Subject: Open fiber laser cutter for small fabrication shops

Hello,

We sell sheet metal machines from a catalogue to small fabrication shops, and we need an open, single-table fiber laser cutting machine for 3000 x 1500 mm sheet. Our customers are moving up from plasma cutting. We expect to sell 200 a year. It belongs at the cheaper end of the market, so cost matters a great deal, but the parts must still fit together after cutting.

It must cut the whole sheet with 1.5 kW of laser power and hold cut sizes within 0.1 mm. Each horizontal axis should reach 90 m/min and accelerate at 1 g. The nozzle must lift at least 100 mm above the bare table. The table must bear 700 kg of sheet set down by crane. Lighter sheets are pushed on by hand, no higher than 950 mm above the floor.

Floor space is 5.6 x 3.7 m with the controls in any position, not counting the aisles for loading and clearing scrap. Nothing may rise above 2.2 m. The machine may weigh 3.3 t at most, because of our customers' forklifts.

It runs two shifts among sparks, slag and metal dust, in a room that the customer screens for laser light. The supply is 400 V three-phase, 9 kW. Fume fan, chiller and gas bottles stand apart. They connect by two 140 mm fume hoses, a pair of 12 mm water hoses for the laser and a pair of 8 mm hoses for the optics. The operator's touch monitor has a VESA 100 mount.

The emergency stop must halt all motion within 0.3 s, and nothing may restart by itself. One person must be able to clear scrap from outside the machine, and to reach the optics' protective window without tools.

Processes and suppliers are up to you.

Regards,
Product manager, sheet metal machines

## Design

**What has to move**

The first choice is whether the sheet or the head travels. A table moving lengthwise needs twice the sheet's length, 6 m, and the floor space allows 5.6 m. It would also take 700 kg × 9.81 = 6.9 kN to accelerate the sheet at 1 g. So the sheet lies still and a gantry carries the head over it.

The strokes are 3050 mm along the bed (Y), 1530 mm across it (X) and 120 mm upright (Z). Another 30 mm at each end of X and Y leads to the buffers. With its drives' inertia the gantry counts as about 302 kg (420 J at 1.667 m/s), and the carriage as about 54 kg (75 J). Both are estimates. At 1 g they need 3.0 kN and 0.53 kN.

**Driving three metres at 100 m/min**

I set full speed at 100 m/min, a little over the target. A ball screw for Y would be about 3.4 m long. With 32 mm diameter and 20 mm lead it would have to turn at 4500 rpm for 90 m/min, and it whirls near 670 rpm. Rack and pinion has no such limit. I take hardened, ground module 2 racks with 30-tooth pinions behind 5:1 planetary reducers.

Driving one side only would save a motor, but 3.0 kN acting 0.97 m off the middle gives 2.9 kN m of yaw. With the rail blocks 315 mm apart, that is 4.6 kN sideways on each of the four blocks, and it would show as skew in the cut. So both sides are driven.

- **Y:** each 850 W servo peaks at 14.2 N m. 14.2 × 5 / 0.0318 m = 2.2 kN, or 2.1 kN after losses. Two give 4.2 kN against 3.0 needed. The reducer sees 71 N m and is rated for 100.
- **X:** a 750 W servo peaks at 1.07 kN against 0.53 needed.
- **Z:** a 400 W servo turns a 16 x 10 ball screw and gives 710 N. Slide and head weigh about 8 kg, or 78 N. That puts 0.12 N m on the motor, and its power-off brake holds 1.3 N m.

Each rack drive sits on a slotted plate. Two set screws push the plate toward the rack until the play is 0.03 mm.

The Y rails are size 30. With the carriage at one end, a front block there carries about 1.2 kN of weight and, with the gantry's centre of mass some 300 mm above the rack, 1.5 kN more at 1 g. It is rated at 38.7 kN.

**A straight bed without milling the bed**

Two girders of 200 x 500 x 8 box section, 4200 long, are welded to five cross members. Under 2 kN in the longest span between feet, 1560 mm, a girder sags F L³ / 48 E I = 0.002 mm. Stiffness is therefore easy, and straightness is the problem.

Machining the whole weldment would mean a large portal mill for every bed. Instead, the rails lie on milled bars 1200 long, three a side. They are shimmed to 0.03 mm and screwed down. This costs fitting time, but the welded bed needs no milling.

**The beam over the sheet**

The crossbeam is a sand casting in A356 aluminium with legs, ribs and rail bed in one piece. Its main section, (200 × 145 − 176 × 109) mm² over 2260 mm, weighs 59 kg.

A steel box of similar stiffness can have 4.5 mm walls, but its top needs about 10 mm for the rail threads. That brings it to 72 kg, with legs still to be welded on. At 200 a year a pattern is reasonable. The carriage bends the beam by about 0.03 mm at mid-span, windows ignored, and the height sensor follows that.

One foot plate has a round dowel hole and the other a slot, so the beam does not fight the rails' gauge.

**Slats, scrap and fume**

Fifty toothed 3 mm slats stand at 60 mm pitch on carriers 520 mm apart. If only ten slats touch a 700 kg sheet, each takes about 700 N. 700 × 520 / 4 over 3 × 60² / 6 gives 51 MPa, or 202 once the beam has burnt a slat down to half, against 235 for S235. The beam wears the slats out, so they only drop into slots.

Ball transfer units stand 2 mm above the tips, at 824 mm, and sheets roll on over them.

Scrap falls through funnels into four drawers on wheels, which pull out to the left. Fume leaves sideways through upright grilles into a duct along each side. Four grilles open 23,900 mm² toward an outlet pipe of 14,100 mm² bore, so the grilles do not throttle it.

**Keeping the dirt out, and what each piece is made from**

Folded bellows cover rails and racks on X and Y. Most covers are 2 mm DC01, laser-cut, folded or rolled, and powder-coated. The bed and its 5 mm decks are S235. Saddle, Z plate and slide are milled 6061. At this volume only the beam earns tooling.

The Z cover hangs on four thumb screws and lifts off by hand for the protective window.

**Leading the fiber to the head**

Three cable chains in series carry fiber, water, gas and leads. The fiber may not bend below 100 mm. The chains bend at 117 mm and the fiber is laid at 110 mm or more. A larger radius would be kinder to it but would raise the chain over the head.

Source and electrics sit in the tail of the bed, with the source ahead of a closed, filtered cabinet. Gas valves and oil pump stay outside on the rear wall.

The console swings on a hollow pivot, and its leads run inside arm and post.

**Building and servicing it**

1. Weld, paint and level the bed.
2. Shim the seats, then fit rails, racks and blocks.
3. Set the beam on its foot plates, fit the Y drives and set their mesh.
4. Fit source, console, bed covers and electrics.
5. Build up the X axis, lay in the slats, then add Z axis and head.
6. Fit chains, cables and the last covers.

The pump oils the Y blocks. Racks and the X and Z blocks are greased by hand.

**Check against the brief**

- **Full sheet:** met, strokes 3050 x 1530 for 3000 x 1500.
- **1.5 kW laser:** met, bought source.
- **0.1 mm on cut sizes:** to be tested. The mesh takes 0.03 mm and each arc minute of reducer play adds 0.009, so that play must first be specified to the supplier.
- **90 m/min:** met, 100 by motor speed (2500 of 3000 rpm).
- **1 g:** X met, 1070 / 54 = 19.8 m/s². Y gives 4200 / 302 = 13.9 m/s², or about 12 with the carriage at one end, but its motors weaken above 60 m/min, so the top of the range has to be checked on their torque curve, then tested.
- **Nozzle lift:** met, 121 mm over the slats against 100.
- **700 kg:** met by calculation for a sheet set down gently. Clear room for the crane is not met until the Y stroke grows at the rear.
- **Loading height:** met, 824 of 950 mm.
- **Floor space:** met. The body is 4.57 m long. With the console swung to its worst positions, the machine takes 5.03 x 3.35 m of 5.6 x 3.7. The bed must lengthen with the Y stroke, and has 0.57 m left for it.
- **Height:** met, 1.95 of 2.2 m with Z fully up.
- **Mass:** met, 2.75 of 3.3 t, estimated.
- **Supply:** not shown. Source 5.3, drives 2.9 and 24 V supply 0.24 make 8.4 of 9 kW, before losses in drives and motors. Accelerating the gantry at 90 m/min takes 3.0 kN × 1.5 m/s = 4.5 kW for a moment, too much beside the source at full power. The losses have to be worked out, and the buyer asked what peak the supply bears.
- **Hoses and monitor:** met. The fume stubs stand out 28 mm, room for one hose clamp each.
- **Stop within 0.3 s:** 1.667 / 12 = 0.14 s at full motor force. The weaker force above 60 m/min and the delay of relay and drives must be added to that, then the stop tested. A reset button prevents restart.
- **Window and scrap:** met. The cover comes off by hand, and the drawers roll out.
- **Two shifts in sparks and dust:** not shown. Bellows and filters are drawn, but the makers must help work out the life of rails, racks and fiber.
- **Cost:** not costed. Parts and fitting time must be priced before release.

These weak spots remain open:

- A cut part that tips up can catch the nozzle, and from about 85 mm above the slats it hits the gantry. Cutting programs must hold such parts by tabs, and the head needs a breakaway mount, which the model lacks.
- With the gantry at its rear limit, the carriage still overhangs the last 45 mm of a centred full sheet. The crane must lower the sheet a little forward and ease it back under the carriage. Whoever steadies 700 kg there can get a hand crushed, so before release the Y stroke must grow at the rear until the gantry parks clear of the sheet and its sway. How far a slung sheet sways has to be worked out first, as the stroke grows by the 45 mm and that sway. Rails, their seats, racks, bellows, cable chain and fiber must then be laid out longer, and the cabinet moves back with the rear wall. The model does not have this change yet: it still shows the 3050 mm Y stroke and the bed at its present length.
- The fume ducts have no zone dampers, so the fan draws along the whole bed. Dampers must be added, unless the buyer's fan proves strong enough by calculation.
- The console's elbow clears the floor by 4 mm, so the floor must be flat there. The arm must go higher unless the buyer can vouch for such floors.

design.py (build123d, millimetres) builds the pieces and their assembly, and ends with product, the parts list, where each made piece names the folder of its shop programs. Part 1 of 6:

FILE: design.py
"""Open single-table fiber laser cutting machine for 3000 x 1500 sheet.

x runs across the bed from its middle, y along it from the front of the deck, z up from the floor.
Pieces of the gantry have y = 0 on the middle of the crossbeam, those of the carriage also x = 0 on the saddle's middle.
"""

import math
from functools import cache

from build123d import *


UP, DOWN, LEFT, RIGHT, FRONT, BACK = (0, 0, 1), (0, 0, -1), (-1, 0, 0), (1, 0, 0), (0, -1, 0), (0, 1, 0)
SIDES = (1, -1)
ON_Z, UNDER_Z = (Align.CENTER, Align.CENTER, Align.MIN), (Align.CENTER, Align.CENTER, Align.MAX)

# Metric screws: pitch, clearance hole and counterbore (ISO 273, DIN 974), socket head (ISO 4762), button head (ISO 7380)
PITCH = {3: 0.5, 4: 0.7, 5: 0.8, 6: 1, 8: 1.25, 10: 1.5, 12: 1, 20: 2.5}  # M12 x 1 for the switches
CLEAR = {3: 3.4, 4: 4.5, 5: 5.5, 6: 6.6, 8: 9, 10: 11}
COUNTERBORE = {4: 8, 5: 10, 6: 11, 8: 15}
CAP_HEAD = {3: (5.5, 2.5), 4: (7, 3), 5: (8.5, 4), 6: (10, 5), 8: (13, 6), 10: (16, 8)}  # diameter, key
BUTTON_HEAD = {3: (5.7, 1.65, 2), 4: (7.6, 2.2, 2.5), 5: (9.5, 2.75, 3), 6: (10.5, 3.3, 4), 8: (14, 4.4, 5)}  # diameter, height, key
WASHER = {8: (8.4, 16, 1.6), 10: (10.5, 20, 2)}  # ISO 7089

# Axes: where they stand, and from there their working strokes, which end on the limit switches; their ranges end on the buffers
BEAM_Y, SADDLE_X, NOZZLE_Z = 1075, -65, 825
Y_WORK, X_WORK, Z_WORK = (-330, 2720), (-700, 830), (-2, 118)
OVERRUN, Z_OVERRUN = 30, (1, 3)  # at its lower buffer the nozzle is level with the slats' tips
Y_RANGE, X_RANGE = [(low - OVERRUN, high + OVERRUN) for low, high in (Y_WORK, X_WORK)]
Z_RANGE = (Z_WORK[0] - Z_OVERRUN[0], Z_WORK[1] + Z_OVERRUN[1])
FOCUS_RANGE, SWING = (-12, 12), 45

# Bed weldment
MID_Y = 2200
GIRDER_W, GIRDER_H, GIRDER_WALL, GIRDER_L = 200, 500, 8, 4200
GIRDER_IN, GIRDER_LOW = 848, 143
GIRDER_OUT, GIRDER_TOP = GIRDER_IN + GIRDER_W, GIRDER_LOW + GIRDER_H
CAP_T = 6
BAY, TABLE_Y = 780, 1955
CROSS_Y = [TABLE_Y + k * BAY for k in range(-2, 3)]
BAY_Y = [y + BAY / 2 for y in CROSS_Y[:-1]]
CROSS_W, CROSS_H, CROSS_LOW = 120, 200, 160
CROSS_TOP = CROSS_LOW + CROSS_H
BULKHEAD_T, LINER_T = 6, 3
DUCT_X, DUCT_Z, DUCT_D, DUCT_WALL, DUCT_L = 765, 445, 140, 3, 940
FUNNEL_W, FUNNEL = 1240, [(4.5, 640), (61.65, 345), (230, 177)]  # the knee lies on the cross member's corner
FUME_X, FUME_KNEE, FUME_SLOPE, FUME_RIM = (FUNNEL_W + LINER_T) / 2, 490, 33, 20
GRILLE_L, GRILLE_H, GRILLE_Z, GRILLE_LAP, GRILLE_SCREW, GRILLE_SLOT, GRILLE_PITCH = 560, 104, 425, (30, 12), 268, (55, 8), 34
FUNNEL_LAP = 10
DRAWER_L, DRAWER_W, DRAWER_H, DRAWER_Z, DRAWER_FRONT_W = 1710, 390, 82, 15, 480
WHEEL_D, WHEEL_W, WHEEL_GAP, WHEEL_AXLE, WHEEL_STUD, WHEEL_X = 60, 16, 3, 12, 13, (200, 1510)
RUNNER_H, RUNNER_T, RUNNER_PLAY, RUNNER_FLARE = 75, 5, 3, (80, 25)
RUNNER_HALF = DRAWER_W / 2 + RUNNER_PLAY + RUNNER_T / 2

# Feet
LEG_W, LEG_D, LEG_X = 180, 140, 958
LEG_Y = [190, CROSS_Y[1], CROSS_Y[3], 2 * MID_Y - 190]
SOLE_D, SOLE_T, SOLE_Z, FLOOR_PLATE_T = 200, 20, 13, 10
JACK_Y, JACK_L, JACK_CHAMFER, JACK_SEAT = 100, 60, 0.6, 3  # the levelling screw centres itself in a countersink of the floor plate

# Profile rails: width, height, waist, hole pitch, screw, counterbore, its depth; the block's height, gap, width, length, hole pitches, screw, thread depth
RAIL = {30: (28, 26, 20.5, 80, 8, 14, 12), 20: (20, 17.5, 14.6, 60, 5, 9.5, 8.5), 15: (15, 15, 11, 60, 4, 7.5, 5.3)}
BLOCK = {30: (45, 6, 60, 97.4, 40, 40, 8, 10), 20: (30, 4.6, 44, 77.5, 36, 32, 5, 6), 15: (28, 4.3, 34, 61.4, 26, 26, 4, 5)}

# Helical rack and pinion, module 2
MODULE, TEETH, HELIX, BACKLASH = 2, 30, 19.528, 0.03  # the play of the pair, as the mesh screws set it
TOOTH_PITCH = math.pi * MODULE / math.cos(math.radians(HELIX))
PINION_R = TEETH * TOOTH_PITCH / (2 * math.pi)
TOOTH_HALF = (TOOTH_PITCH - BACKLASH) / 4  # half a tooth of rack or pinion, on the pitch line
PINION_W, PINION_HUB_D, PINION_H, PINION_SCREW_Z = 24, 45, 42, 33
END_WASHER_D, END_WASHER_T, END_DRAW, END_THREAD, OUTPUT_SHOULDER_D = 32, 5, 0.5, 19, 30  # the shaft ends short of the washer, which draws the pinion up to the shoulder
RACK_L, RACK_W, RACK_HOLE_PITCH, RACK_HOLE_Y, RACK_SINK = 1700, 24, 100, 9, 7
MESH = RACK_W - MODULE + PINION_R  # from the rack's back to the pinion's axis

# Y axis
# No mill takes the welded bed: the seats are milled loose, three lengths a side, then shimmed level and in line to 0.03 and screwed down
SEAT_L, SEAT_IN, SEAT_OUT, SEAT_Z, SHOULDER_H = 1200, 874, 964, 680, 3
SEAT_SCREW_X, SEAT_SCREW_PITCH, SEAT_HOLE_D, SEAT_SINK_Z, SHIM = (885, 935), 300, 10, 668, (30, 35, 2)
SEAT_LOW = GIRDER_TOP + SHIM[2]
Y_RAIL_X, Y_RAIL_Y, Y_RAIL_L, Y_RACK_X, Y_RACK_Y = 910, 2350, 3600, 946, 2450
Y_BLOCKS, Y_MOTOR_X, Y_MOTOR_Y = (-80, 235), Y_RACK_X + MESH, 220
FOOT_IN, FOOT_OUT, FOOT_FRONT, FOOT_BACK, FOOT_T = 872, 1050, -135, 305, 20
FOOT_Z = SEAT_Z + BLOCK[30][0]
FOOT_MID, FOOT_TOP = FOOT_Z + FOOT_T / 2, FOOT_Z + FOOT_T
BEAM_SCREWS, BEAM_DOWEL = [(x, s * 118) for x in (900, 1025) for s in SIDES], (962, 118)
BEAM_HOLE_D, BEAM_DOWEL_SLOT, BEAM_DOWEL_OUT = 13, 12, 12  # the left foot takes up 1.5 each way in the rails' gauge
Y_PLATE_T, Y_PLATE_HALF, Y_PLATE_SLOTS = 12, 82, [(x, s * 72) for x in (-100, 20) for s in SIDES]
PUSH_GAP, PUSH_T, PUSH_L, PUSH_H, PUSH_FIX, PUSH_SET = 4, 8, 100, 32, (38, 10), (15, 26)
Y_STOP_T, Y_STOP_L, Y_BUFFER_X, Y_BUFFER_Z, Y_SWITCH_X = 20, 80, 962, 732, 1012
Y_BUFFER = (54, 47, 10, 14)  # diameter, length, stud; the two of an end take 440 J, and the gantry with its rotors has 420 at full speed
WIPER_T, WIPER_SCREWS_X, Y_DOG_L = 3, (930, Y_SWITCH_X), 25
Y_STOP_FRONT = BEAM_Y + FOOT_FRONT - WIPER_T + Y_RANGE[0] - Y_BUFFER[1]
Y_STOP_BACK = BEAM_Y + FOOT_BACK + WIPER_T + Y_RANGE[1] + Y_BUFFER[1]
SWITCH_L, Y_SWITCH_L, SWITCH_NUT_H, Y_SWITCH_SHELF = 70, 45, 4, 700
SWITCH_GAP = 2  # a target passes over each switch at this gap
OIL_HOLE_X, OIL_HOLES_Y = 879, (150, 162)
WINDOW_D = 82  # passes the pinion, out of mesh

# Reducers and servos: flange, bolt circle, screw, spigot, shaft, shaft length, body length, flange thickness
SERVO = {"Y": (130, 145, 8, 110, 19, 40, 153, 12), "X": (80, 90, 6, 70, 19, 40, 115, 8), "Z": (60, 70, 5, 50, 14, 30, 140, 6)}
SPIGOT_H, REDUCER_W, REDUCER_L, REDUCER_PCD, NOSE_D, NOSE_L, OUTPUT_D, OUTPUT_L, KEY_W = 3, 90, 113, 100, 70, 24, 22, 74, 6

# Cutting table
DECK_Z, TABLE_W, TABLE_H, TABLE_WALL, TABLE_X = 785, 50, 100, 4, 835
TABLE_LOW = DECK_Z - TABLE_H
SLAT_L, SLAT_T, SLAT_LOW, SLAT_TOOTH = 1600, 3, 742, 20
SLAT_PITCH, SLATS = 60, 50
CARRIER_X, CARRIER_T, CARRIER_H, CARRIER_L = (-780, -260, 260, 780), 6, 92, 2 * BAY - TABLE_W / 2
BALL_PITCH, BALL_ROWS, BALL_EARS, BALL_D, BALL_CUP_D, BALL_H = 240, (150, 330, 3605), 27, 25.4, 43, 39
BALL_PROUD = 2  # over the slats' tips, so that a sheet rolls on and off level
SLAT_TOP = DECK_Z + BALL_H - BALL_PROUD

# Covers of the bed
SKIN, DECK_T = 2, 5
DECK_X, DECK_R, BAND_LOW, GROOVE = 1075, 80, 675, 25
PANEL_TOP = GIRDER_TOP + SKIN
STEP, SKIRT_LOW, LEDGE_Z, TROUGH_X = 30, 105, 260, 1190
STRIPE_LOW, STRIPE_R = 226, 70
RISE_X, RISE_ANGLE, STRIPE_X, STRIPE_ANGLE = 268, 70, 302, 60  # where the stripe's upper and lower edges turn up
NOSE_Y, TAIL_Y = 370, 2 * MID_Y + STEP
SIDE_L = 1220  # three panels a side
SIDE_Y = [MID_Y + k * SIDE_L for k in (-1, 0, 1)]
FLANGE_X, COVER_SCREW_X, SIDE_SCREWS, FORMER_SCREWS = 1008, 1020, (-480, 480), (160, 340)
LUG_Y, LUG_Z, LUG_D, ARM_W, ARM_T, ARM_DROP, ARM_Z = 450, 300, 45, 60, 6, 25, (170, 492)
DECK_POSTS, DECK_POST_D = [(x, 60) for x in (-900, -300, 300, 900)], 20
DECK_LEDGE, DECK_LEDGE_L, DECK_LEDGE_SCREWS = 30, 1560, (-720, -240, 240, 720)
DOOR_X, DOOR_Z, DOOR_W, DOOR_H, DOOR_LAP, FAN, FAN_HOLES = 300, 385, 580, 490, 22, 120, 105
GASKET_T, GASKET_GAP, FILTER_W, FILTER_T, MAT_W, MAT_T = 3, 2, 125, 12, 96, 9
CLINCH_D = 6.4  # the shank of a self-clinching nut M5
DOOR_SCREWS = [(a * (DOOR_W / 2 - 10), b * (DOOR_H / 2 - 10)) for a in (-1, 0, 1) for b in (-1, 0, 1) if a or b]
FAN_AT, OUTLET_AT = (0, -130), (0, 130)
BEARER_Y, BEARER_HALF, BEARER_T = 115, 1005, 10
HATCH_X, HATCH_Y, HATCH_W, HATCH_D, HATCH_LAP = 350, 3850, 640, 320, 20
STUD_D, STUD_L, EARTH_LUG_T, DOOR_EARTH, WALL_EARTH, BED_EARTH, BEAM_EARTH_X = 6, 12, 1.5, (-200, 150), (-637, 450), (600, 3960), 520
ISOLATOR_AT, GLAND_AT, CHILLER_AT = (637, 580), (637, 420), (-637, 300)
SOURCE_WATER_AT, HEAD_WATER_AT = [(x, 170) for x in (900, 960)], [(x, 175) for x in (735, 785)]  # in and out of the chiller's two circuits

# Bellows
FRAME_W, X_PLEATS, Y_PLEATS = 20, (26, 40), (68, 28)  # folds and their depth; drawn out, a fold gives 70 on X and 49 on Y
X_BELLOWS_HALF, X_BELLOWS_Z, X_BELLOWS_END = 137, (1067, 1132), 1147
Y_BELLOWS_X, Y_BELLOWS_Z, Y_BELLOWS_ENDS = (865, 1056), (686, 790), (374, 4297)  # the skirts hang down beside rail and rack

# Crossbeam
BEAM_HALF, BEAM_D, BEAM_LOW, BEAM_TOP, BEAM_WALL, BEAM_ROOF, STOCK = 1130, 100, 915, 1060, 12, 24, 4
BEAM_LEG, BEAM_FOOT_T, BEAM_RIB, BEAM_CELL, BEAM_WINDOW, BEAM_WINDOW_Z, DRAFT = (875, 1046), 25, 12, 300, (90, 54), 978, 1
FLANGE_SEAT = BEAM_D + 3  # the feet's flanges are machined from here outward
X_RAIL_Y, X_RAIL_L, X_BLOCK_X = 80, 1860, 65
X_BUFFER = (28, 26, 6, 10)  # diameter, length, stud; the two of an end take 92 J, and the carriage with its rotor has 75 at full speed
X_BUFFER_Z, X_BUFFER_HALF, X_STOP_Y, X_STOP_W, X_STOP_L, X_STOP_H, X_STOP_SCREW_X, X_STOP_SINK = 15, 18, 6, 66, 48, 28, 26, 9
STRIKER_L, STRIKER_H, STRIKER_SCREW_X = 44, 27, 91
X_SWITCH_Y = 50

# Covers of the gantry
GANTRY_X, GANTRY_LOW, GANTRY_TOP, GANTRY_FRONT, GANTRY_BACK = 1185, 795, 1165, -145, 310
ARCH_X, ARCH_Z, ARCH_R = 868, 910, 30
NOTCH_X, NOTCH_Z, NOTCH_ANGLE, CAP_X = 1065, 1067, 56, 1138
TRIM_T, TRIM_LOW, TRIM_TOP, TRIM_ANGLE, TRIM_R, TRIM_MARGIN = 5, 998, 1152, 78, 50, 12
END_SCREW_X, END_SCREWS_Y, END_TOP_X, END_TOP_Y = 1105, (-50, 50), 1168, (-110, 0, 110)
END_BACK_TOP, END_BACK_SCREWS = 1045, [(285, 835), (285, 865)]
ANGLE_LEG, ANGLE_W, ANGLE_HOLE, ANGLE_Z = 40, 50, 25, (830, 1017)

# Saddle and Z axis
SADDLE_HALF, SADDLE_FRONT, SADDLE_BACK, SADDLE_T = 120, -155, 110, 20
SADDLE_Z = BEAM_TOP + BLOCK[20][0]
SADDLE_TOP = SADDLE_Z + SADDLE_T
X_STOP_X, X_SWITCH_X = X_RANGE[1] + SADDLE_X + SADDLE_HALF + X_BUFFER[1], X_WORK[1] + SADDLE_X + SADDLE_HALF
X_PLATE_T, X_PLATE_HALF, X_PLATE_SLOTS = 28, 75, [(a * 62, b * 30) for a in SIDES for b in SIDES]
SADDLE_WIPER_Y = (-20, 20)
Z_HALF, Z_PLATE_T, Z_SEAT_H, Z_SEAT_X, Z_PLATE_Z = 117, 20, 20, (57, 80), (915, 1285)
Z_FACE = SADDLE_FRONT - Z_PLATE_T
Z_PLATE_SCREWS, Z_COVER_SCREWS, Z_SWITCH_X = (-40, 40), (960, 1230), 45
PIN_D, PIN_L, PIN_OUT, PIN_SEAT, PIN_SLIP, Z_PLATE_PINS, Z_BRACKET_PINS = 6, 20, 8, 5.97, 6.03, (-95, 95), (-40, 40)
GUSSET_T, GUSSET_BACK, GUSSET_Z, GUSSET_Y, HOUSING_SCREWS = 20, -15, (1140, 1260), (-128, -40), [(-128, 1200), (-70, 1150)]
Z_RAIL_X, Z_RAIL_Z, Z_RAIL_L, Z_BLOCKS = 70, 1095, 360, (972, 1112)
SLIDE_HALF, SLIDE_T, SLIDE_Z = 90, 15, (914, 1142)
SLIDE_BACK = Z_FACE - Z_SEAT_H - BLOCK[15][0]
SLIDE_FRONT = SLIDE_BACK - SLIDE_T
SUPPORT_W, SUPPORT_H, SUPPORT_AXIS, SUPPORT_HOLES, SUPPORT_SINK = 60, 43, 25, 23, 10  # BK12 and BF12
SUPPORT_GROOVE, SUPPORT_PLAY = 2, 0.04
SUPPORT_Y = Z_FACE + SUPPORT_GROOVE
SCREW_Y = SUPPORT_Y - SUPPORT_AXIS
SCREW_D, LEAD, NUT_D, NUT_L, NUT_FLANGE, NUT_PCD, RING_L = 16, 10, 28, 47, 10, 38, 11  # ball screw 16 x 10
NUT_Z, NUT_BLOCK, NUT_BLOCK_SCREWS = 1067, (64, 45, 40), [(a * 25, z) for a in SIDES for z in (-30, -10)]
FLOATING_Z = NUT_Z - NUT_L + Z_RANGE[0] - RING_L  # top of the floating support
FIXED_Z = NUT_Z + NUT_FLANGE + Z_RANGE[1] + RING_L  # underside of the fixed support
FIXED_L, FLOATING_L, JOURNAL_L, COUPLING_L, COUPLING_D = 25, 20, 39, 34, 30
COUPLING_Z = FIXED_Z + JOURNAL_L + 2
Z_BRACKET_T, Z_BRACKET_HALF, Z_BRACKET_SCREWS = 12, 64, (-56, 56)
MAST_T, MAST_W, MAST_Z, MAST_SCREWS, MAST_FORK_X, MAST_FORK_Z = 6, 90, Z_BLOCKS[1], (-Z_RAIL_X, Z_RAIL_X), (42, 82), (1154, 1200)
Z_POST_W, Z_POST_Z, Z_POST_SCREWS = 70, 1262, (-18, 18)
GUARD_SCREWS = (-105, 105)

# Cutting head: four M6, 100 across and 77 high; beam axis 75.5 from its back
HEAD_BACK, HEAD_H, HEAD_BODY_Z, HEAD_LUG_T, HEAD_LUG_H = 75.5, 364, 96, 12, 18
HEAD_HOLES = [(s * 50, z) for s in SIDES for z in (111, 188)]
HEAD_Y = SLIDE_FRONT - HEAD_BACK
HEAD_PORTS, HEAD_PLUG, FIBER_PLUG_TOP = [(48, -18, 275), (48, 2, 240), (48, 22, 155)], (48, 52, 320), 450
QBH_PORTS = [(s * 22, 0, 420) for s in SIDES]  # water in and out of the fiber's plug
LENS_Z = 165

# Covers of the carriage
Z_COVER_FRONT, Z_COVER_Z, Z_COVER_FLAT, Z_COVER_BOW = -385, (912, 1460), 60, 10
HOOK_DROP = 10
HOUSING_LOW, HOUSING_BACK, HOUSING_R = 1115, 285, 40
HOUSING_WAY_HALF, HOUSING_WAY_TOP = 56, {"left": 1360, "right": 1190}
SHIELD_W, SHIELD_Z = 180, 1476

# Cable chains: pitch, height, width, cheek, pivot, cap
LINK, LINK_H, LINK_W, CHEEK, PIVOT_D, CAP_D, CAP_H, BAR_W, BAR_T = 62.5, 50, 94, 5, 20, 27, 2, 20, 5
END_L, END_FACE, END_HOLES = 60, 31, [(44, s * 18) for s in SIDES]  # an end link's floor stands proud of the links
LANE, RELIEF_X, RELIEF_L = 9, 32.5, 9  # cables lie side by side at this pitch, and are gripped in each end link
LINK_PLAY = 1  # at each stop of a link; it lets the runs rise and fall as the bend rolls
CHAIN = {"Y": (3, 6, 22), "X": (7, 6, 6), "Z": (4, 6, 4)}  # links before the bend, hinges in it, links after it
Y_CHAIN_X, Y_CHAIN_END = 1132, 1450
Y_TRAY_Z, ARM_TOP = 678, ARM_Z[1] + ARM_DROP  # the tray lies so high that the ends of its chain stand two radii apart
Y_TRAY_L, Y_TRAY_Y, Y_TRAY_HALF, Y_TRAY_SCREWS, Y_STAND_T, Y_STAND_W, DRIVER_D = 900, (2810, 3710), 53, 160, 4, 90, 14
X_CHAIN_Y, X_CHAIN_BEND, X_TRAY_Z = 215, -475, 1051
X_TRAY_L, X_TRAY_X, X_TRAY_Y, X_TRAY_SCREWS, X_TRAY_SCREW_Y = 900, (-460, 440), (143, 275), 250, 155
BRACKET_T, BRACKET_W, BRACKET_SCREWS, BRACKET_SCREW_Z, LINER_SCREW_Y = 5, 60, (-18, 18), 1018, 190
X_ARM_W, X_ARM_SCREWS, HOUSING_REAR_Z = 80, [(s * 25, 75) for s in SIDES], 1252
Z_CHAIN_Z = 1530

# Console
PIVOT_X, POST_X, POST_Y = 1123, 1662, 400
TUBE, TUBE_WALL, ARM_LOW, POST_TOP = 70, 3, 12, 934
ELBOW_T, ELBOW_X, ELBOW_Z, ELBOW_R = 8, 152, 224, 10
SPINDLE_D, SPINDLE_BORE, COLLAR_D, COLLAR_H, BUSH_D, BUSH_L, BUSH_FLANGE, STOP_R = 40, 25, 78, 28, 44, 30, (52, 2), 32
SPINDLE_PLAY, SPINDLE_PITCH, SPINDLE_RELIEF, STOP_GROOVE = 0.08, 1.5, (1.2, 4), (8.5, 11)
DOWEL_D, DOWEL_L, DOWEL_SEAT, DOWEL_SLIP = 8, 30, 7.97, 8.03
HUB_W, HUB_FACE, HUB_BACK, HUB_H = 90, 55, 45, 120
HUB_SCREWS = [(s * 30, z) for s in SIDES for z in (20, 100)]
HUB_Z = COLLAR_H + BUSH_FLANGE[1]
THRUST_T, WAVE_T, WAVE_H, WAVES = 1, 0.8, 2, 4
CONSOLE_BRACKET_T, RING_NUT = 15, (36, 55, 12)  # nut: thread, across flats, height
SCREEN_W, SCREEN_H, SCREEN_D, GLASS_T, SCREEN_LEAN, SCREEN_FOOT = 345, 595, 40, 3, 15, (-160, 929)
VESA, VESA_Z, SCREEN_WAY_D = 100, 350, 40  # VESA 100
STOP_AT = (18, 32)
RESET_X, KEY_X, PANEL_PART_L = -140, -100, 18  # in the back of the case, level with the stop button
STAND_T, STAND_W, STAND_KNEE, STAND_HEEL = 10, 120, 935, 240
TRAY_W, TRAY_D, TRAY_T, TRAY_TILT, TRAY_EDGE, RIM_W, RIM_H = 555, 160, 8, 2, (-425, 858), 8, 10
TRAY_SCREWS = [(s * 40, y) for s in SIDES for y in (50, 130)]

# Control cabinet, a closed box in the tail between the fume ducts; its units: x, z, width, height, depth, sockets
CABINET_X, CABINET_Y, CABINET_POST_L = 686, 4090, 20
TRUNK_Y, TRUNK_Z, SPUR_Z, SOURCE_GLAND_AT = 4365, 250, 325, (4260, 200)  # where cables leave its right wall
ENTRY_W, ENTRY_H, ENTRY_FLANGE = 72, 36, 5
PANEL_T, PANEL_W, PANEL_H = 4, 520, 430
LUG_L = DECK_X - SKIN - GIRDER_OUT
PANEL_Y = CABINET_Y + SKIN + CABINET_POST_L
PANEL_SCREWS = [(s * DOOR_X + a * (PANEL_W / 2 - 12), DOOR_Z + b * (PANEL_H / 2 - 12)) for s in SIDES for a in SIDES for b in SIDES]
UNITS = {
    "Y servo drive": ([(495, 480), (390, 480)], 80, 180, 170, 5),
    "X servo drive": ([(290, 480)], 70, 170, 170, 5),
    "Z servo drive": ([(195, 480)], 50, 170, 150, 5),
    "Contactor": ([(100, 480)], 45, 80, 90, 3),
    "Circuit breaker": ([(490, 260)], 54, 85, 75, 3),
    "Source breaker": ([(410, 260)], 54, 85, 75, 3),
    "Drive breaker": ([(340, 260)], 54, 85, 75, 3),
    "Supply breaker": ([(270, 260)], 54, 85, 75, 3),
    "Power supply": ([(160, 260)], 60, 125, 115, 4),
    "Earth bar": ([(90, 260)], 30, 130, 25, 6),
    "Safety relay": ([(-90, 500)], 45, 100, 115, 6),
    "Fuse block": ([(-90, 280)], 50, 130, 70, 7),
    "Industrial PC": ([(-400, 470)], 260, 200, 90, 6),
    "Height controller": ([(-450, 260)], 150, 110, 50, 3),
}
UNIT_TAB, SOCKET_H = 10, 12
BOARD_AT, BOARD_W, BOARD_H, BOARD_T, STANDOFF_H = (-240, 265), 150, 90, 1.6, 10
BOARD_HOLES = [(x, s * (BOARD_H / 2 - 5)) for x in (5 - BOARD_W / 2, 0, BOARD_W / 2 - 5) for s in SIDES]
BOARD_TERMINALS = {"supply": (-57, 39), "card": (-27, 39), "chiller": (15, 39), "oxygen": (35, 39), "nitrogen": (55, 39),
                   "Y front": (-55, -39), "Y back": (-35, -39), "X left": (-15, -39), "X right": (15, -39), "Z top": (35, -39), "Z low": (55, -39)}

# Oxygen and oil stay in the open air, at opposite ends of the rear wall: x, z, width, height, depth
WALL_UNITS = {"Gas valve block": (940, 520, 140, 110, 70), "Oil pump": (-940, 450, 130, 170, 110)}
STUB_D, STUB_L, STUB_HALF = 18, 14, 35  # outlet and plug of each reach in through the wall

# Laser source, in the bay ahead of the cabinet
SOURCE_AT, SOURCE_D, SOURCE_W, SOURCE_EARS, SOURCE_H, SOURCE_FOOT = (0, 3835), 532, 440, 483, 148, 10  # 19 inch case
EAR_T, EAR_HOLES, SOURCE_FOOT_IN, SOURCE_POST_W = 3, (465, 57.15), 40, 22  # IEC 60297
SHELF_T, SHELF_HALF, CHANNEL_H, CHANNEL_W, CHANNEL_WALL = 3, 250, 120, 40, 4
SHELF_BEARERS = [SOURCE_AT[1] + s * (SOURCE_W / 2 - SOURCE_FOOT_IN) for s in SIDES] + [4302]  # under the source's feet, and under the cabinet
SOURCE_PORTS = {"fiber": 190, "power": 60, "water in": 0, "water out": -60, "control": -150}
SOURCE_PORT_Z, SOURCE_PORT_L = 104, 40


# ---------------------------------------------------------------- sketches and features

def outline(plane, corners):
    """A closed outline on a plane; a third number rounds that corner."""
    with BuildSketch(plane) as sketch:
        with BuildLine():
            Polyline(*[corner[:2] for corner in corners], close=True)
        make_face()
        for x, y, *radius in corners:
            if radius:
                fillet(sketch.vertices().sort_by_distance((x, y, 0))[0], radius[0])
    return sketch.sketch


def along_x(corners, x0, x1, mode=Mode.ADD):
    """Extrudes an outline of (y, z) corners."""
    extrude(outline(Plane.YZ.offset(x0), corners), x1 - x0, dir=RIGHT, mode=mode)


def along_y(corners, y0, y1, mode=Mode.ADD):
    """Extrudes an outline of (x, z) corners."""
    extrude(outline(Plane.XZ.offset(-y0), corners), y1 - y0, dir=BACK, mode=mode)


def along_z(corners, z0, z1, mode=Mode.ADD):
    """Extrudes an outline of (x, y) corners."""
    extrude(outline(Plane.XY.offset(z0), corners), z1 - z0, dir=UP, mode=mode)


def rect(u0, u1, v0, v1, *radius):
    return [(u0, v0, *radius), (u1, v0, *radius), (u1, v1, *radius), (u0, v1, *radius)]


def square(size, *radius):
    return rect(-size / 2, size / 2, -size / 2, size / 2, *radius)


def both_halves(corners):
    """An outline from its right half."""
    return corners + [(-u, *rest) for u, *rest in reversed(corners)]


def block(x0, x1, y0, y1, z0, z1, mode=Mode.ADD):
    with Locations(((x0 + x1) / 2, (y0 + y1) / 2, (z0 + z1) / 2)):
        Box(abs(x1 - x0), abs(y1 - y0), abs(z1 - z0), mode=mode)


def turned(profile, mode=Mode.ADD):
    """Revolves an outline of (radius, z) corners about z."""
    revolve(outline(Plane.XZ, profile), Axis.Z, mode=mode)


def folded(line, t, radius):
    """The section of a folded sheet from its middle line; a third number is that bend's own inside radius."""
    points = [Vector(*p[:2]) for p in line]
    ways = [(b - a).normalized() for a, b in zip(points, points[1:])]
    faces = {1: [], -1: []}
    for given, point, a, b in zip(line, points, ways[:1] + ways, ways + ways[-1:]):
        mitre = Vector(-(a + b).Y, (a + b).X) * (t / 2 / (1 + a.dot(b)))
        turn, inside = a.cross(b).Z, given[2] if len(given) > 2 else radius
        for side, face in faces.items():
            corner = point + mitre * side
            face.append((corner.X, corner.Y, inside + t * (turn * side < 0)) if abs(turn) > 1e-6 else (corner.X, corner.Y))
    return faces[1] + faces[-1][::-1]


def slant(point, angle, length):
    return point[0] + length * math.cos(math.radians(angle)), point[1] + length * math.sin(math.radians(angle))


def rise(x, z, angle, top):
    """Where a line that leaves (x, z) at an angle reaches a height."""
    return x + (top - z) / math.tan(math.radians(angle)), top


def seats(points, way, frame=Location()):
    """Places on a face whose outward normal is way."""
    return [frame * Plane(point, z_dir=way).location for point in points]


def boss(points, way, d, height):
    with Locations(*seats(points, way)):
        Cylinder(d / 2, height, align=ON_Z)


def drill(points, way, d, depth):
    with Locations(*seats(points, way)):
        Cylinder(d / 2, depth, align=UNDER_Z, mode=Mode.SUBTRACT)


def tap(points, way, m, depth):
    """Blind tapped holes, drilled three pitches deeper."""
    drill(points, way, m, depth)
    drill(points, way, m - PITCH[m], depth + 3 * PITCH[m])


def counterbore(points, way, m, depth, sink):
    drill(points, way, CLEAR[m], depth)
    drill(points, way, COUNTERBORE[m], sink)


def countersink(points, way, m, depth):
    """For ISO 10642 heads."""
    drill(points, way, CLEAR[m], depth)
    with Locations(*seats(points, way)):
        Cone(m / 2, 1.12 * m, 0.62 * m, align=UNDER_Z, mode=Mode.SUBTRACT)


def slots(plane, points, length, width, depth, angle=0):
    with BuildSketch(plane) as sketch:
        with Locations(*points):
            SlotOverall(length, width, rotation=angle)
    extrude(sketch.sketch, -depth, mode=Mode.SUBTRACT)


def tube(plane, w, h, wall, length):
    """Cold-formed hollow section, EN 10219, centred on a plane."""
    with BuildSketch(plane) as section:
        RectangleRounded(w, h, 2 * wall)
        RectangleRounded(w - 2 * wall, h - 2 * wall, wall, mode=Mode.SUBTRACT)
    extrude(section.sketch, length / 2, both=True)


def row(length, pitch):
    """Evenly pitched places, centred on a length."""
    count = int((length - 20) // pitch) + 1
    return [(k - (count - 1) / 2) * pitch for k in range(count)]


def circle_of(pcd, z):
    """Four places on a bolt circle, on the diagonals."""
    return [(*slant((0, 0), 45 + 90 * k, pcd / 2), z) for k in range(4)]


def block_holes(size):
    """A carriage block's four holes: along the rail and across it."""
    return [(a * BLOCK[size][4] / 2, b * BLOCK[size][5] / 2) for a in SIDES for b in SIDES]


def moved(frame, points):
    return [tuple((frame * Pos(*point)).position) for point in points]


# ---------------------------------------------------------------- frames and chain paths

GANTRY = Pos(0, BEAM_Y, 0)
SADDLE = Pos(SADDLE_X, BEAM_Y, 0)
HEAD = Pos(0, HEAD_Y, NOZZLE_Z)
HALF_TURN = Rot(0, 0, 180)
TAIL = Pos(0, 2 * MID_Y, 0) * HALF_TURN  # takes a piece of the nose to the tail
POST = Pos(POST_X, POST_Y, 0)
SCREEN = Pos(0, *SCREEN_FOOT) * Rot(-SCREEN_LEAN, 0, 0)
TRAY = Pos(0, *TRAY_EDGE) * Rot(TRAY_TILT, 0, 0)
SWING_AT = Pos(PIVOT_X, POST_Y, ARM_LOW + TUBE)
SWIVEL_Z = POST_TOP + CAP_T
SWIVEL_AT = POST * Pos(0, 0, SWIVEL_Z) * HALF_TURN
X_STOPS = [Pos(s * X_STOP_X, X_STOP_Y, BEAM_TOP) * Rot(0, 0, 90 - 90 * s) for s in SIDES]
X_BRACKETS = [x + s * X_TRAY_SCREWS for x in X_TRAY_X for s in SIDES]
OIL_X = 450
OIL_SCREWS = [(OIL_X + s * 30, BEAM_D, BRACKET_SCREW_Z) for s in SIDES]


def bend_angle(axis):
    """Between the stops of a link: each chain is bought for the radius at which it is laid."""
    return 180 / CHAIN[axis][1]


def chain_height(axis):
    """Between the middle lines of a chain's two runs."""
    return LINK / math.tan(math.radians(bend_angle(axis) / 2))


# The fixed pivot of each chain: x along the chain, z toward the inside of its bend
CHAIN_START = {
    "Y": Plane((Y_CHAIN_X, Y_CHAIN_END + (CHAIN["Y"][2] - CHAIN["Y"][0]) * LINK, Y_TRAY_Z + SKIN + END_FACE), x_dir=BACK, z_dir=UP).location,
    "X": GANTRY * Plane((X_CHAIN_BEND + CHAIN["X"][0] * LINK, X_CHAIN_Y, X_TRAY_Z + SKIN + END_FACE), x_dir=LEFT, z_dir=UP).location,
    "Z": SADDLE * Plane((0, HEAD_Y + chain_height("Z"), Z_CHAIN_Z), x_dir=UP, z_dir=FRONT).location,
}


def hinge_angles(axis, travel=0):
    """The bend at each hinge of a chain when its axis has moved so far."""
    before, bent, after = CHAIN[axis]
    first = before + (-1 if axis == "X" else 1) * travel / (2 * LINK)
    return [bend_angle(axis) * max(0, min(k + 1, first + bent) - max(k, first)) for k in range(before + bent + after)]


@cache
def pivots(axis):
    """The place of each link, and last that of the moving end."""
    places, at = [], CHAIN_START[axis]
    for angle in hinge_angles(axis):
        at = at * Rot(0, -angle, 0)
        places.append(at)
        at = at * Pos(LINK, 0, 0)
    return places


def chain_end(axis, moving):
    """The place of an end link; its floor lies on the tray at the fixed end of X and Y, else inside the bend."""
    at = pivots(axis)[-1] if moving else CHAIN_START[axis]
    return at * Rot(180, 0, 0) if moving or axis == "Z" else at


def end_holes(axis, moving, frame=Location()):
    """Where an end link's screws enter its bracket, in a frame."""
    return moved(frame.inverse() * chain_end(axis, moving), [(x if moving else -x, y, -END_FACE) for x, y in END_HOLES])


# ---------------------------------------------------------------- bed

def girder_screws():
    """Cover screws along a girder's top, from its middle."""
    return [y - MID_Y + d for y in SIDE_Y for d in SIDE_SCREWS] + [s * (MID_Y - y) for s in SIDES for y in FORMER_SCREWS]


def seat_screws(length):
    return [(x, y) for x in SEAT_SCREW_X for y in row(length, SEAT_SCREW_PITCH)]


@cache
def make_side_girder():
    """It has one pair of seat holes to spare, so that it serves on either side."""
    middle = GIRDER_IN + GIRDER_W / 2
    with BuildPart() as girder:
        tube(Plane.XZ, GIRDER_W, GIRDER_H, GIRDER_WALL, GIRDER_L)
        drill([(COVER_SCREW_X - middle, y, GIRDER_H / 2) for y in girder_screws()], UP, 6, GIRDER_WALL)
        drill([(x - middle, y, GIRDER_H / 2) for x, y in seat_screws(Y_RAIL_L + SEAT_SCREW_PITCH)], UP, 8, GIRDER_WALL)
    return girder.part


@cache
def make_girder_cap():
    with BuildPart() as cap:
        along_y(rect(2 - GIRDER_W / 2, GIRDER_W / 2 - 2, 2 - GIRDER_H / 2, GIRDER_H / 2 - 2, 14), 0, CAP_T)
        drill([(0, 0, 30 - GIRDER_H / 2)], FRONT, 14, CAP_T)  # vents the welded hollow
    return cap.part


@cache
def make_cross_member():
    with BuildPart() as member:
        tube(Plane.YZ, CROSS_W, CROSS_H, GIRDER_WALL, 2 * GIRDER_IN)
        drill([(0, 0, -CROSS_H / 2)], DOWN, 9, GIRDER_WALL)  # vents the welded hollow
    return member.part


@cache
def make_front_bulkhead():
    with BuildPart() as bulkhead:
        along_y(rect(-GIRDER_IN, GIRDER_IN, 0, TABLE_LOW - CROSS_TOP), -BULKHEAD_T / 2, BULKHEAD_T / 2)
    return bulkhead.part


def fume_roof(x):
    """The height of a side duct's sloping roof over the cross members."""
    return FUME_KNEE - CROSS_TOP + (x - FUME_X) * math.tan(math.radians(FUME_SLOPE))


@cache
def make_bulkhead():
    """Its windows are five times a grille's slots, so that all bays draw alike."""
    inner, outer = FUME_X + FUME_RIM, GIRDER_IN - FUME_RIM
    window = [(inner, FUME_RIM), (outer, FUME_RIM), (outer, fume_roof(outer) - FUME_RIM), (inner, fume_roof(inner) - FUME_RIM)]
    with BuildPart() as bulkhead:
        add(make_front_bulkhead())
        for s in SIDES:
            along_y([(s * x, z, 10) for x, z in window], -BULKHEAD_T / 2, BULKHEAD_T / 2, Mode.SUBTRACT)
    return bulkhead.part


@cache
def make_rear_bulkhead():
    with BuildPart() as bulkhead:
        add(make_front_bulkhead())
        drill([(s * DUCT_X, BULKHEAD_T / 2, DUCT_Z - CROSS_TOP) for s in SIDES], BACK, DUCT_D - 10, BULKHEAD_T)
    return bulkhead.part


@cache
def make_fume_panel():
    """Closes a duct against the girder, and screens the rail up to the table; its closed roof sheds dross into the funnel."""
    half, t, face, middle = (BAY - BULKHEAD_T) / 2, LINER_T, FUME_X - GIRDER_IN, GRILLE_Z - CROSS_TOP
    w, h = GRILLE_L / 2 - GRILLE_LAP[0], GRILLE_H / 2 - GRILLE_LAP[1]
    line = [(-t / 2, TABLE_LOW - CROSS_TOP), (-t / 2, fume_roof(GIRDER_IN - t / 2)), (face, fume_roof(FUME_X)), (face, t / 2), (0, t / 2)]
    with BuildPart() as panel:
        along_y(folded(line, t, t), -half, half)
        along_x(rect(-w, w, middle - h, middle + h, 10), face - t / 2, face + t / 2, Mode.SUBTRACT)
        drill([(face - t / 2, s * GRILLE_SCREW, middle) for s in SIDES], LEFT, 5, t)
    return panel.part


@cache
def make_fume_grille():
    """Stands upright, out of the way of falling dross, and comes off for raking out the duct."""
    with BuildPart() as grille:
        along_x(rect(-GRILLE_L / 2, GRILLE_L / 2, -GRILLE_H / 2, GRILLE_H / 2, 6), -LINER_T, 0)
        slots(Plane.YZ, [(y, 0) for y in row(GRILLE_L - 2 * GRILLE_LAP[0] - 20, GRILLE_PITCH)], *GRILLE_SLOT, LINER_T, 90)
        drill([(0, s * GRILLE_SCREW, 0) for s in SIDES], RIGHT, CLEAR[5], LINER_T)
    return grille.part


@cache
def make_funnel_cheek():
    """Closes a funnel's end under the fume panel."""
    _, (knee, knee_z), (lip, lip_z) = FUNNEL
    with BuildPart() as cheek:
        along_x(both_halves([(BAY / 2 - knee, CROSS_TOP), (BAY / 2 - knee, knee_z - FUNNEL_LAP), (BAY / 2 - lip + FUNNEL_LAP, lip_z)]), 0, LINER_T)
    return cheek.part


@cache
def make_funnel_plate():
    with BuildPart() as plate:
        along_x(folded([(y, z - CROSS_TOP) for y, z in FUNNEL], LINER_T, LINER_T), -FUNNEL_W / 2, FUNNEL_W / 2)
    return plate.part


@cache
def make_fume_duct():
    with BuildPart() as duct:
        boss([(0, 0, 0)], BACK, DUCT_D, DUCT_L)
        drill([(0, 0, 0)], FRONT, DUCT_D - 2 * DUCT_WALL, DUCT_L)
    return duct.part


@cache
def make_leg():
    with BuildPart() as leg:
        tube(Plane.XY, LEG_W, LEG_D, GIRDER_WALL, GIRDER_LOW - SOLE_Z - SOLE_T)
    return leg.part


def foot_outline():
    return rect(-LEG_W / 2, LEG_W / 2, -LEG_D / 2, SOLE_D - LEG_D / 2, 2 * GIRDER_WALL)


@cache
def make_sole():
    with BuildPart() as sole:
        along_z(foot_outline(), 0, SOLE_T)
        drill([(0, JACK_Y, SOLE_T)], UP, 20, SOLE_T)
        drill([(0, 0, SOLE_T)], UP, 22, SOLE_T)  # vents the leg
    return sole.part


@cache
def make_floor_plate():
    with BuildPart() as plate:
        along_z(foot_outline(), 0, FLOOR_PLATE_T)
        with Locations((0, JACK_Y, FLOOR_PLATE_T)):
            CounterSinkHole(6, 10 + JACK_SEAT, counter_sink_angle=90)
    return plate.part


@cache
def make_runner():
    """A strip on edge under both girders, which guides a drawer; its mouth is flared."""
    reach, flare = RUNNER_FLARE
    with BuildPart() as runner:
        along_z(folded([(1 - GIRDER_OUT, flare), (reach - GIRDER_OUT, 0), (GIRDER_OUT, 0)], RUNNER_T, RUNNER_T), -RUNNER_H / 2, RUNNER_H / 2)
    return runner.part


@cache
def make_shelf_bearer():
    """A channel under both girders."""
    h, w, t = CHANNEL_H, CHANNEL_W, CHANNEL_WALL
    with BuildPart() as bearer:
        along_x(both_halves([(h / 2, 0), (h / 2, w), (h / 2 - t, w), (h / 2 - t, t)]), -GIRDER_OUT, GIRDER_OUT)
    return bearer.part


@cache
def make_rail_seat():
    """Its shoulder lines up the rail on one side and the rack on the other."""
    top, rack = SEAT_Z - SEAT_LOW, Y_RACK_X - Y_RAIL_X
    with BuildPart() as seat:
        block(SEAT_IN - Y_RAIL_X, SEAT_OUT - Y_RAIL_X, -SEAT_L / 2, SEAT_L / 2, 0, top)
        block(RAIL[30][0] / 2, rack, -SEAT_L / 2, SEAT_L / 2, top, top + SHOULDER_H)
        tap([(0, y, top) for y in row(SEAT_L, RAIL[30][3])], UP, 8, 19)
        tap([(rack + RACK_HOLE_Y, y, top) for y in row(SEAT_L, RACK_HOLE_PITCH)], UP, 6, 15)
        fixings = [(x - Y_RAIL_X, y, top + SHOULDER_H) for x, y in seat_screws(SEAT_L)]
        drill(fixings, UP, SEAT_HOLE_D, top + SHOULDER_H)
        drill(fixings, UP, COUNTERBORE[8], SEAT_Z + SHOULDER_H - SEAT_SINK_Z)
    return seat.part


@cache
def make_y_stop():
    """Stands edgewise on the girder, and holds a buffer in its edge."""
    z = Y_BUFFER_Z - GIRDER_TOP
    top = z + Y_BUFFER[0] / 2
    with BuildPart() as stop:
        along_x([(0, 0), (Y_STOP_L, 0), (Y_STOP_L, 25), (30, top), (0, top)], -Y_STOP_T / 2, Y_STOP_T / 2)
        tap([(0, 0, z)], FRONT, Y_BUFFER[2], Y_BUFFER[3] + 3)
    return stop.part


@cache
def make_y_switch_bracket():
    """Holds a limit switch upright between two nuts, under the path of the foot plate."""
    t, top = WIPER_T, Y_SWITCH_SHELF - GIRDER_TOP
    with BuildPart() as bracket:
        along_y(folded([(-46, t / 2), (-17.5, t / 2), (-17.5, top - t / 2), (12, top - t / 2)], t, t), -18, 38)
        drill([(0, 0, top)], UP, 12.5, t)
    return bracket.part


@cache
def make_bellows_wall():
    (x0, x1), (z0, z1) = Y_BELLOWS_X, Y_BELLOWS_Z
    low, half, foot = z0 - GIRDER_TOP - 4, (x1 - x0) / 2, FLANGE_X - 8 - (x0 + x1) / 2
    with BuildPart() as wall:
        along_y(rect(-half, half, low, z1 - GIRDER_TOP, 3), -WIPER_T / 2, WIPER_T / 2)
        along_x(folded([(0, low), (0, WIPER_T / 2), (35, WIPER_T / 2)], WIPER_T, WIPER_T), -foot, foot)
    return wall.part


@cache
def make_cover_lug():
    with BuildPart() as lug:
        Cylinder(LUG_D / 2, LUG_L, align=ON_Z)
        tap([(0, 0, LUG_L)], UP, 6, 13)
    return lug.part


@cache
def make_panel_post():
    """Holds a mounting panel off the cabinet's wall."""
    with BuildPart() as post:
        Cylinder(DECK_POST_D / 2, CABINET_POST_L, align=ON_Z)
        tap([(0, 0, CABINET_POST_L)], UP, 6, 12)
    return post.part


@cache
def make_trough_arm():
    length, t, top = TROUGH_X - SKIN - GIRDER_OUT, ARM_T, ARM_DROP - ARM_T / 2
    with BuildPart() as arm:
        along_y(folded([(t / 2, -15), (t / 2, top), (length - t / 2, top), (length - t / 2, -15)], t, t), -ARM_W / 2, ARM_W / 2)
        drill([(length, 0, 0)], RIGHT, 6, t)
        drill([(Y_CHAIN_X - GIRDER_OUT, 0, ARM_DROP)], UP, 6, t)
    return arm.part


@cache
def make_shelf():
    with BuildPart() as shelf:
        along_z(rect(8 - GIRDER_IN, GIRDER_IN - 8, -SHELF_HALF, SHELF_HALF, 10), 0, SHELF_T)
        drill([(BED_EARTH[0], BED_EARTH[1] - SOURCE_AT[1], SHELF_T)], UP, STUD_D, SHELF_T)
    return shelf.part


EAR_Z = [SOURCE_FOOT + (SOURCE_H + s * EAR_HOLES[1]) / 2 for s in SIDES]


@cache
def make_source_post():
    """Stands on the shelf, and takes the screws of one of the source's ears."""
    with BuildPart() as post:
        along_z(square(SOURCE_POST_W), 0, EAR_Z[0] + 15)
        tap([(-SOURCE_POST_W / 2, 0, z) for z in EAR_Z], LEFT, 6, 15)
    return post.part


@cache
def make_drawer_pan():
    with BuildPart() as pan:
        along_y(folded([(0, SKIN / 2), (DRAWER_L - SKIN / 2, SKIN / 2), (DRAWER_L - SKIN / 2, DRAWER_H)], SKIN, SKIN), SKIN - DRAWER_W / 2, DRAWER_W / 2 - SKIN)
    return pan.part


@cache
def make_drawer_side():
    with BuildPart() as side:
        along_y(rect(0, DRAWER_L, 0, DRAWER_H), -SKIN / 2, SKIN / 2)
        drill([(x, SKIN / 2, WHEEL_D / 2 - DRAWER_Z) for x in WHEEL_X], BACK, 8.4, SKIN)
    return side.part


@cache
def make_drawer_front():
    """Stops against the runners' ends; its folded top is the grip."""
    top = DRAWER_H - SKIN / 2
    with BuildPart() as front:
        along_y(folded([(-SKIN / 2, 0), (-SKIN / 2, top), (-35, top), (-35, top - 20)], SKIN, SKIN), -DRAWER_FRONT_W / 2, DRAWER_FRONT_W / 2)
    return front.part


# ---------------------------------------------------------------- cutting table

@cache
def make_table_side():
    with BuildPart() as side:
        tube(Plane.XZ, TABLE_W, TABLE_H, TABLE_WALL, 4 * BAY + TABLE_W)
    return side.part


@cache
def make_table_end():
    with BuildPart() as end:
        tube(Plane.YZ, TABLE_W, TABLE_H, TABLE_WALL, 2 * TABLE_X - TABLE_W)
        drill([(0, 12, -TABLE_H / 2)], DOWN, 5.5, TABLE_WALL)  # vents the welded hollow
    return end.part


@cache
def make_deck_ledge():
    w, t = DECK_LEDGE, DECK_T
    with BuildPart() as ledge:
        along_x([(0, 0), (w, 0), (w, t), (t, t), (t, w), (0, w)], -DECK_LEDGE_L / 2, DECK_LEDGE_L / 2)
        drill([(x, w / 2, 0) for x in DECK_LEDGE_SCREWS], DOWN, 5, t)
    return ledge.part


@cache
def make_slat_carrier():
    """Half the table's length"""
    half, floor = SLAT_T / 2 + 0.2, SLAT_LOW - TABLE_LOW
    notches = [corner for k in range(SLATS // 2) for y in [(k + 0.5) * SLAT_PITCH]
               for corner in [(y - half - 2, CARRIER_H), (y - half, CARRIER_H - 4), (y - half, floor), (y + half, floor), (y + half, CARRIER_H - 4), (y + half + 2, CARRIER_H)]]
    with BuildPart() as carrier:
        along_x([(0, 0), (0, CARRIER_H), *notches, (CARRIER_L, CARRIER_H), (CARRIER_L, 0)], -CARRIER_T / 2, CARRIER_T / 2)
    return carrier.part


@cache
def make_slat():
    tip, root = SLAT_TOP - SLAT_LOW, SLAT_TOP - SLAT_LOW - SLAT_TOOTH
    teeth = [corner for k in range(SLAT_L // SLAT_TOOTH) for x in [k * SLAT_TOOTH - SLAT_L / 2]
             for corner in [(x, root), (x + SLAT_TOOTH / 2 - 0.5, tip), (x + SLAT_TOOTH / 2 + 0.5, tip)]]
    with BuildPart() as slat:
        along_y([(-SLAT_L / 2, 0), *teeth, (SLAT_L / 2, root), (SLAT_L / 2, 0)], -SLAT_T / 2, SLAT_T / 2)
    return slat.part


# ---------------------------------------------------------------- covers of the bed

def deck_line(inset):
    """The deck's outline round the nose, moved inward."""
    x, r = DECK_X - inset, DECK_R - inset
    return [(-x, NOSE_Y), (-x, inset, r), (x, inset, r), (x, NOSE_Y)]


def skirt_line(inset, back=NOSE_Y):
    """The skirt's outline round the nose, moved inward."""
    left, right, front = inset - DECK_X - STEP, TROUGH_X - inset, inset - STEP
    return [(left, back), (left, front, DECK_R + STEP - inset), (right, front, DECK_R - inset), (right, back)]


def tail_line(inset):
    left, right, back = inset - DECK_X - STEP, TROUGH_X - inset, TAIL_Y - inset
    return [(left, 2 * MID_Y - NOSE_Y), (left, back, DECK_R - inset), (right, back, DECK_R - inset), (right, 2 * MID_Y - NOSE_Y)]


def recess_edge(below, top):
    """The edge of the front recess, from the far left up the diagonal, moved into the skirt."""
    x, z = RISE_X + below * math.tan(math.radians(RISE_ANGLE / 2)), LEDGE_Z - below
    return [(-2 * DECK_X, z), (x, z, STRIPE_R + below), rise(x, z, RISE_ANGLE, top)]

LEDGE_END = RISE_X - STRIPE_R * math.tan(math.radians(RISE_ANGLE / 2)) - 40


def ball_places(rows):
    """Eight ball units a row; those at the back stand lengthwise, clear of the bellows."""
    return [Pos(x, y, DECK_Z) * Rot(0, 0, 90 * (y > MID_Y)) for y in rows for x in row(8 * BALL_PITCH, BALL_PITCH)]


def ball_screws(rows):
    return [point for at in ball_places(rows) for point in moved(at, [(s * BALL_EARS, 0, 0) for s in SIDES])]


def deck_screws(rear):
    ledge = CROSS_Y[-1] + (TABLE_W + DECK_LEDGE) / 2 if rear else CROSS_Y[0] - (TABLE_W + DECK_LEDGE) / 2
    return [(x, 2 * MID_Y - y if rear else y, DECK_Z) for x, y in DECK_POSTS] + [(x, ledge, DECK_Z) for x in DECK_LEDGE_SCREWS]


HATCHES = [Pos(s * HATCH_X, HATCH_Y, DECK_Z) for s in SIDES]


def hatch_screws(z):
    return [(a * (HATCH_W - HATCH_LAP) / 2, b * (HATCH_D - HATCH_LAP) / 2, z) for a in SIDES for b in SIDES]


@cache
def make_deck_hatch():
    """Opens over the source's front, or over its plugs"""
    with BuildPart() as hatch:
        along_z(rect(-HATCH_W / 2, HATCH_W / 2, -HATCH_D / 2, HATCH_D / 2, 8), 0, DECK_T)
        drill(hatch_screws(DECK_T), UP, CLEAR[5], DECK_T)
    return hatch.part


@cache
def make_deck_bearer():
    """Stands on both girders and takes the sheet's weight off the front ball units"""
    with BuildPart() as bearer:
        along_y(rect(-BEARER_HALF, BEARER_HALF, GIRDER_TOP, DECK_Z - DECK_T), -BEARER_T / 2, BEARER_T / 2)
    return bearer.part


@cache
def make_front_deck():
    with BuildPart() as deck:
        along_z(deck_line(0), DECK_Z - DECK_T, DECK_Z)
        drill(ball_screws(BALL_ROWS[:2]), UP, 5, DECK_T)
        drill(deck_screws(False), UP, CLEAR[5], DECK_T)
    return deck.part


@cache
def make_rear_deck():
    """Reaches forward between the two rear bellows"""
    x, y = Y_BELLOWS_X[0] - 2, Y_BELLOWS_ENDS[1] + 8
    with BuildPart() as deck:
        along_z(both_halves([(x, CROSS_Y[-1] + TABLE_W / 2), (x, y, 3), (DECK_X, y), (DECK_X, 2 * MID_Y, DECK_R)]), DECK_Z - DECK_T, DECK_Z)
        drill(ball_screws(BALL_ROWS[2:]) + [point for at in HATCHES for point in moved(at, hatch_screws(0))], UP, 5, DECK_T)
        w, d = HATCH_W / 2 - HATCH_LAP, HATCH_D / 2 - HATCH_LAP
        for s in SIDES:
            along_z(rect(s * HATCH_X - w, s * HATCH_X + w, HATCH_Y - d, HATCH_Y + d, 20), DECK_Z - DECK_T, DECK_Z, Mode.SUBTRACT)
        drill(deck_screws(True), UP, CLEAR[5], DECK_T)
    return deck.part


@cache
def make_deck_band():
    with BuildPart() as band:
        along_z(deck_line(0) + deck_line(SKIN)[::-1], BAND_LOW, DECK_Z - DECK_T)
    return band.part


@cache
def make_band_soffit():
    with BuildPart() as soffit:
        along_z(deck_line(SKIN) + deck_line(GROOVE + SKIN)[::-1], BAND_LOW, BAND_LOW + SKIN)
    return soffit.part


@cache
def make_groove_strip():
    with BuildPart() as strip:
        along_z(deck_line(GROOVE) + deck_line(GROOVE + SKIN)[::-1], PANEL_TOP, BAND_LOW)
    return strip.part


@cache
def make_deck_post():
    length = DECK_Z - DECK_T - PANEL_TOP
    with BuildPart() as post:
        Cylinder(DECK_POST_D / 2, length, align=ON_Z)
        tap([(0, 0, length)], UP, 5, 10)
    return post.part


def former_screws():
    return [(s * COVER_SCREW_X, y, PANEL_TOP) for s in SIDES for y in FORMER_SCREWS]


@cache
def make_nose_top():
    """The ledge under the groove; it lies on the girders and carries the nose."""
    x = rise(RISE_X, LEDGE_Z, RISE_ANGLE, GIRDER_TOP)[0]
    inner = [(FLANGE_X, NOSE_Y), (FLANGE_X, 90, 20), (-FLANGE_X, 90, 20), (-FLANGE_X, NOSE_Y)]
    with BuildPart() as top:
        along_z(deck_line(0)[:2] + [(x, 0), (x, -STEP)] + skirt_line(0)[2:] + inner, GIRDER_TOP, PANEL_TOP)
        drill(former_screws(), UP, CLEAR[6], SKIN)
    return top.part


@cache
def make_front_panel():
    end = rise(RISE_X, LEDGE_Z, RISE_ANGLE, GIRDER_TOP)[0] + 40
    with BuildPart() as panel:
        along_z(deck_line(0)[:2] + [(end, 0), (end, SKIN)] + deck_line(SKIN)[1::-1], LEDGE_Z - 10, GIRDER_TOP)
    return panel.part


@cache
def make_front_skirt():
    """Low on the left, and full height from the diagonal round the chain trough."""
    with BuildPart() as skirt:
        along_z(skirt_line(0) + skirt_line(SKIN)[::-1], SKIRT_LOW, GIRDER_TOP)
        along_y(recess_edge(SKIN, BAND_LOW) + [(-2 * DECK_X, BAND_LOW)], -2 * STEP, NOSE_Y, Mode.SUBTRACT)
    return skirt.part


@cache
def make_front_ledge():
    with BuildPart() as ledge:
        along_z(skirt_line(0)[:2] + [(LEDGE_END, -STEP), (LEDGE_END, 0)] + deck_line(0)[1::-1], LEDGE_Z - SKIN, LEDGE_Z)
    return ledge.part


@cache
def make_front_riser():
    """Closes the step between panel and skirt up the diagonal."""
    (_, z), corner, top = recess_edge(SKIN / 2, GIRDER_TOP - SKIN / 2)
    with BuildPart() as riser:
        along_y(folded([(LEDGE_END, z), corner[:2], top], SKIN, STRIPE_R), -STEP, 0)
    return riser.part


@cache
def make_nose_bottom():
    """Stiffens the skirt's lower edge"""
    back = NOSE_Y - 30
    with BuildPart() as bottom:
        along_z(skirt_line(SKIN, back) + skirt_line(45, back)[::-1], SKIRT_LOW, SKIRT_LOW + SKIN)
    return bottom.part


@cache
def make_front_stripe():
    lower = [rise(STRIPE_X, STRIPE_LOW, STRIPE_ANGLE, PANEL_TOP), (STRIPE_X, STRIPE_LOW, STRIPE_R), (-2 * DECK_X, STRIPE_LOW)]
    with BuildPart() as stripe:
        along_z(skirt_line(-SKIN) + skirt_line(0)[::-1], STRIPE_LOW - 1, BAND_LOW)
        along_y(recess_edge(0, PANEL_TOP) + lower, -2 * STEP, NOSE_Y + 1, Mode.INTERSECT)
    return stripe.part


SIDE_HALF = SIDE_L / 2 - 0.5  # leaves a seam of 1 between panels


@cache
def make_side_band():
    """Carries the deck's band and groove along the sides"""
    out, back, low = DECK_X - SKIN / 2, DECK_X - GROOVE - SKIN / 2, PANEL_TOP + SKIN / 2
    line = [(out - 13, DECK_Z - SKIN / 2), (out, DECK_Z - SKIN / 2), (out, BAND_LOW + SKIN / 2), (back, BAND_LOW + SKIN / 2), (back, low), (FLANGE_X, low)]
    with BuildPart() as band:
        along_y(folded(line, SKIN, SKIN), -SIDE_HALF, SIDE_HALF)
        drill([(COVER_SCREW_X, y, PANEL_TOP + SKIN) for y in SIDE_SCREWS], UP, CLEAR[6], SKIN)
        drill([(DECK_X, 0, FOOT_Z + PUSH_SET[1])], RIGHT, 8, SKIN)  # lets a key reach the mesh set screws
    return band.part


@cache
def make_side_panel():
    top, face, ledge, low = PANEL_TOP - SKIN / 2, SKIN / 2 - DECK_X, LEDGE_Z - SKIN / 2, SKIRT_LOW + SKIN / 2
    with BuildPart() as panel:
        along_y(folded([(-FLANGE_X, top), (face, top), (face, ledge), (face - STEP, ledge), (face - STEP, low), (face, low)], SKIN, SKIN), -SIDE_HALF, SIDE_HALF)
        drill([(-COVER_SCREW_X, y, PANEL_TOP) for y in SIDE_SCREWS], UP, CLEAR[6], SKIN)
        drill([(-DECK_X, s * LUG_Y, LUG_Z) for s in SIDES], LEFT, 7.5, SKIN)
    return panel.part
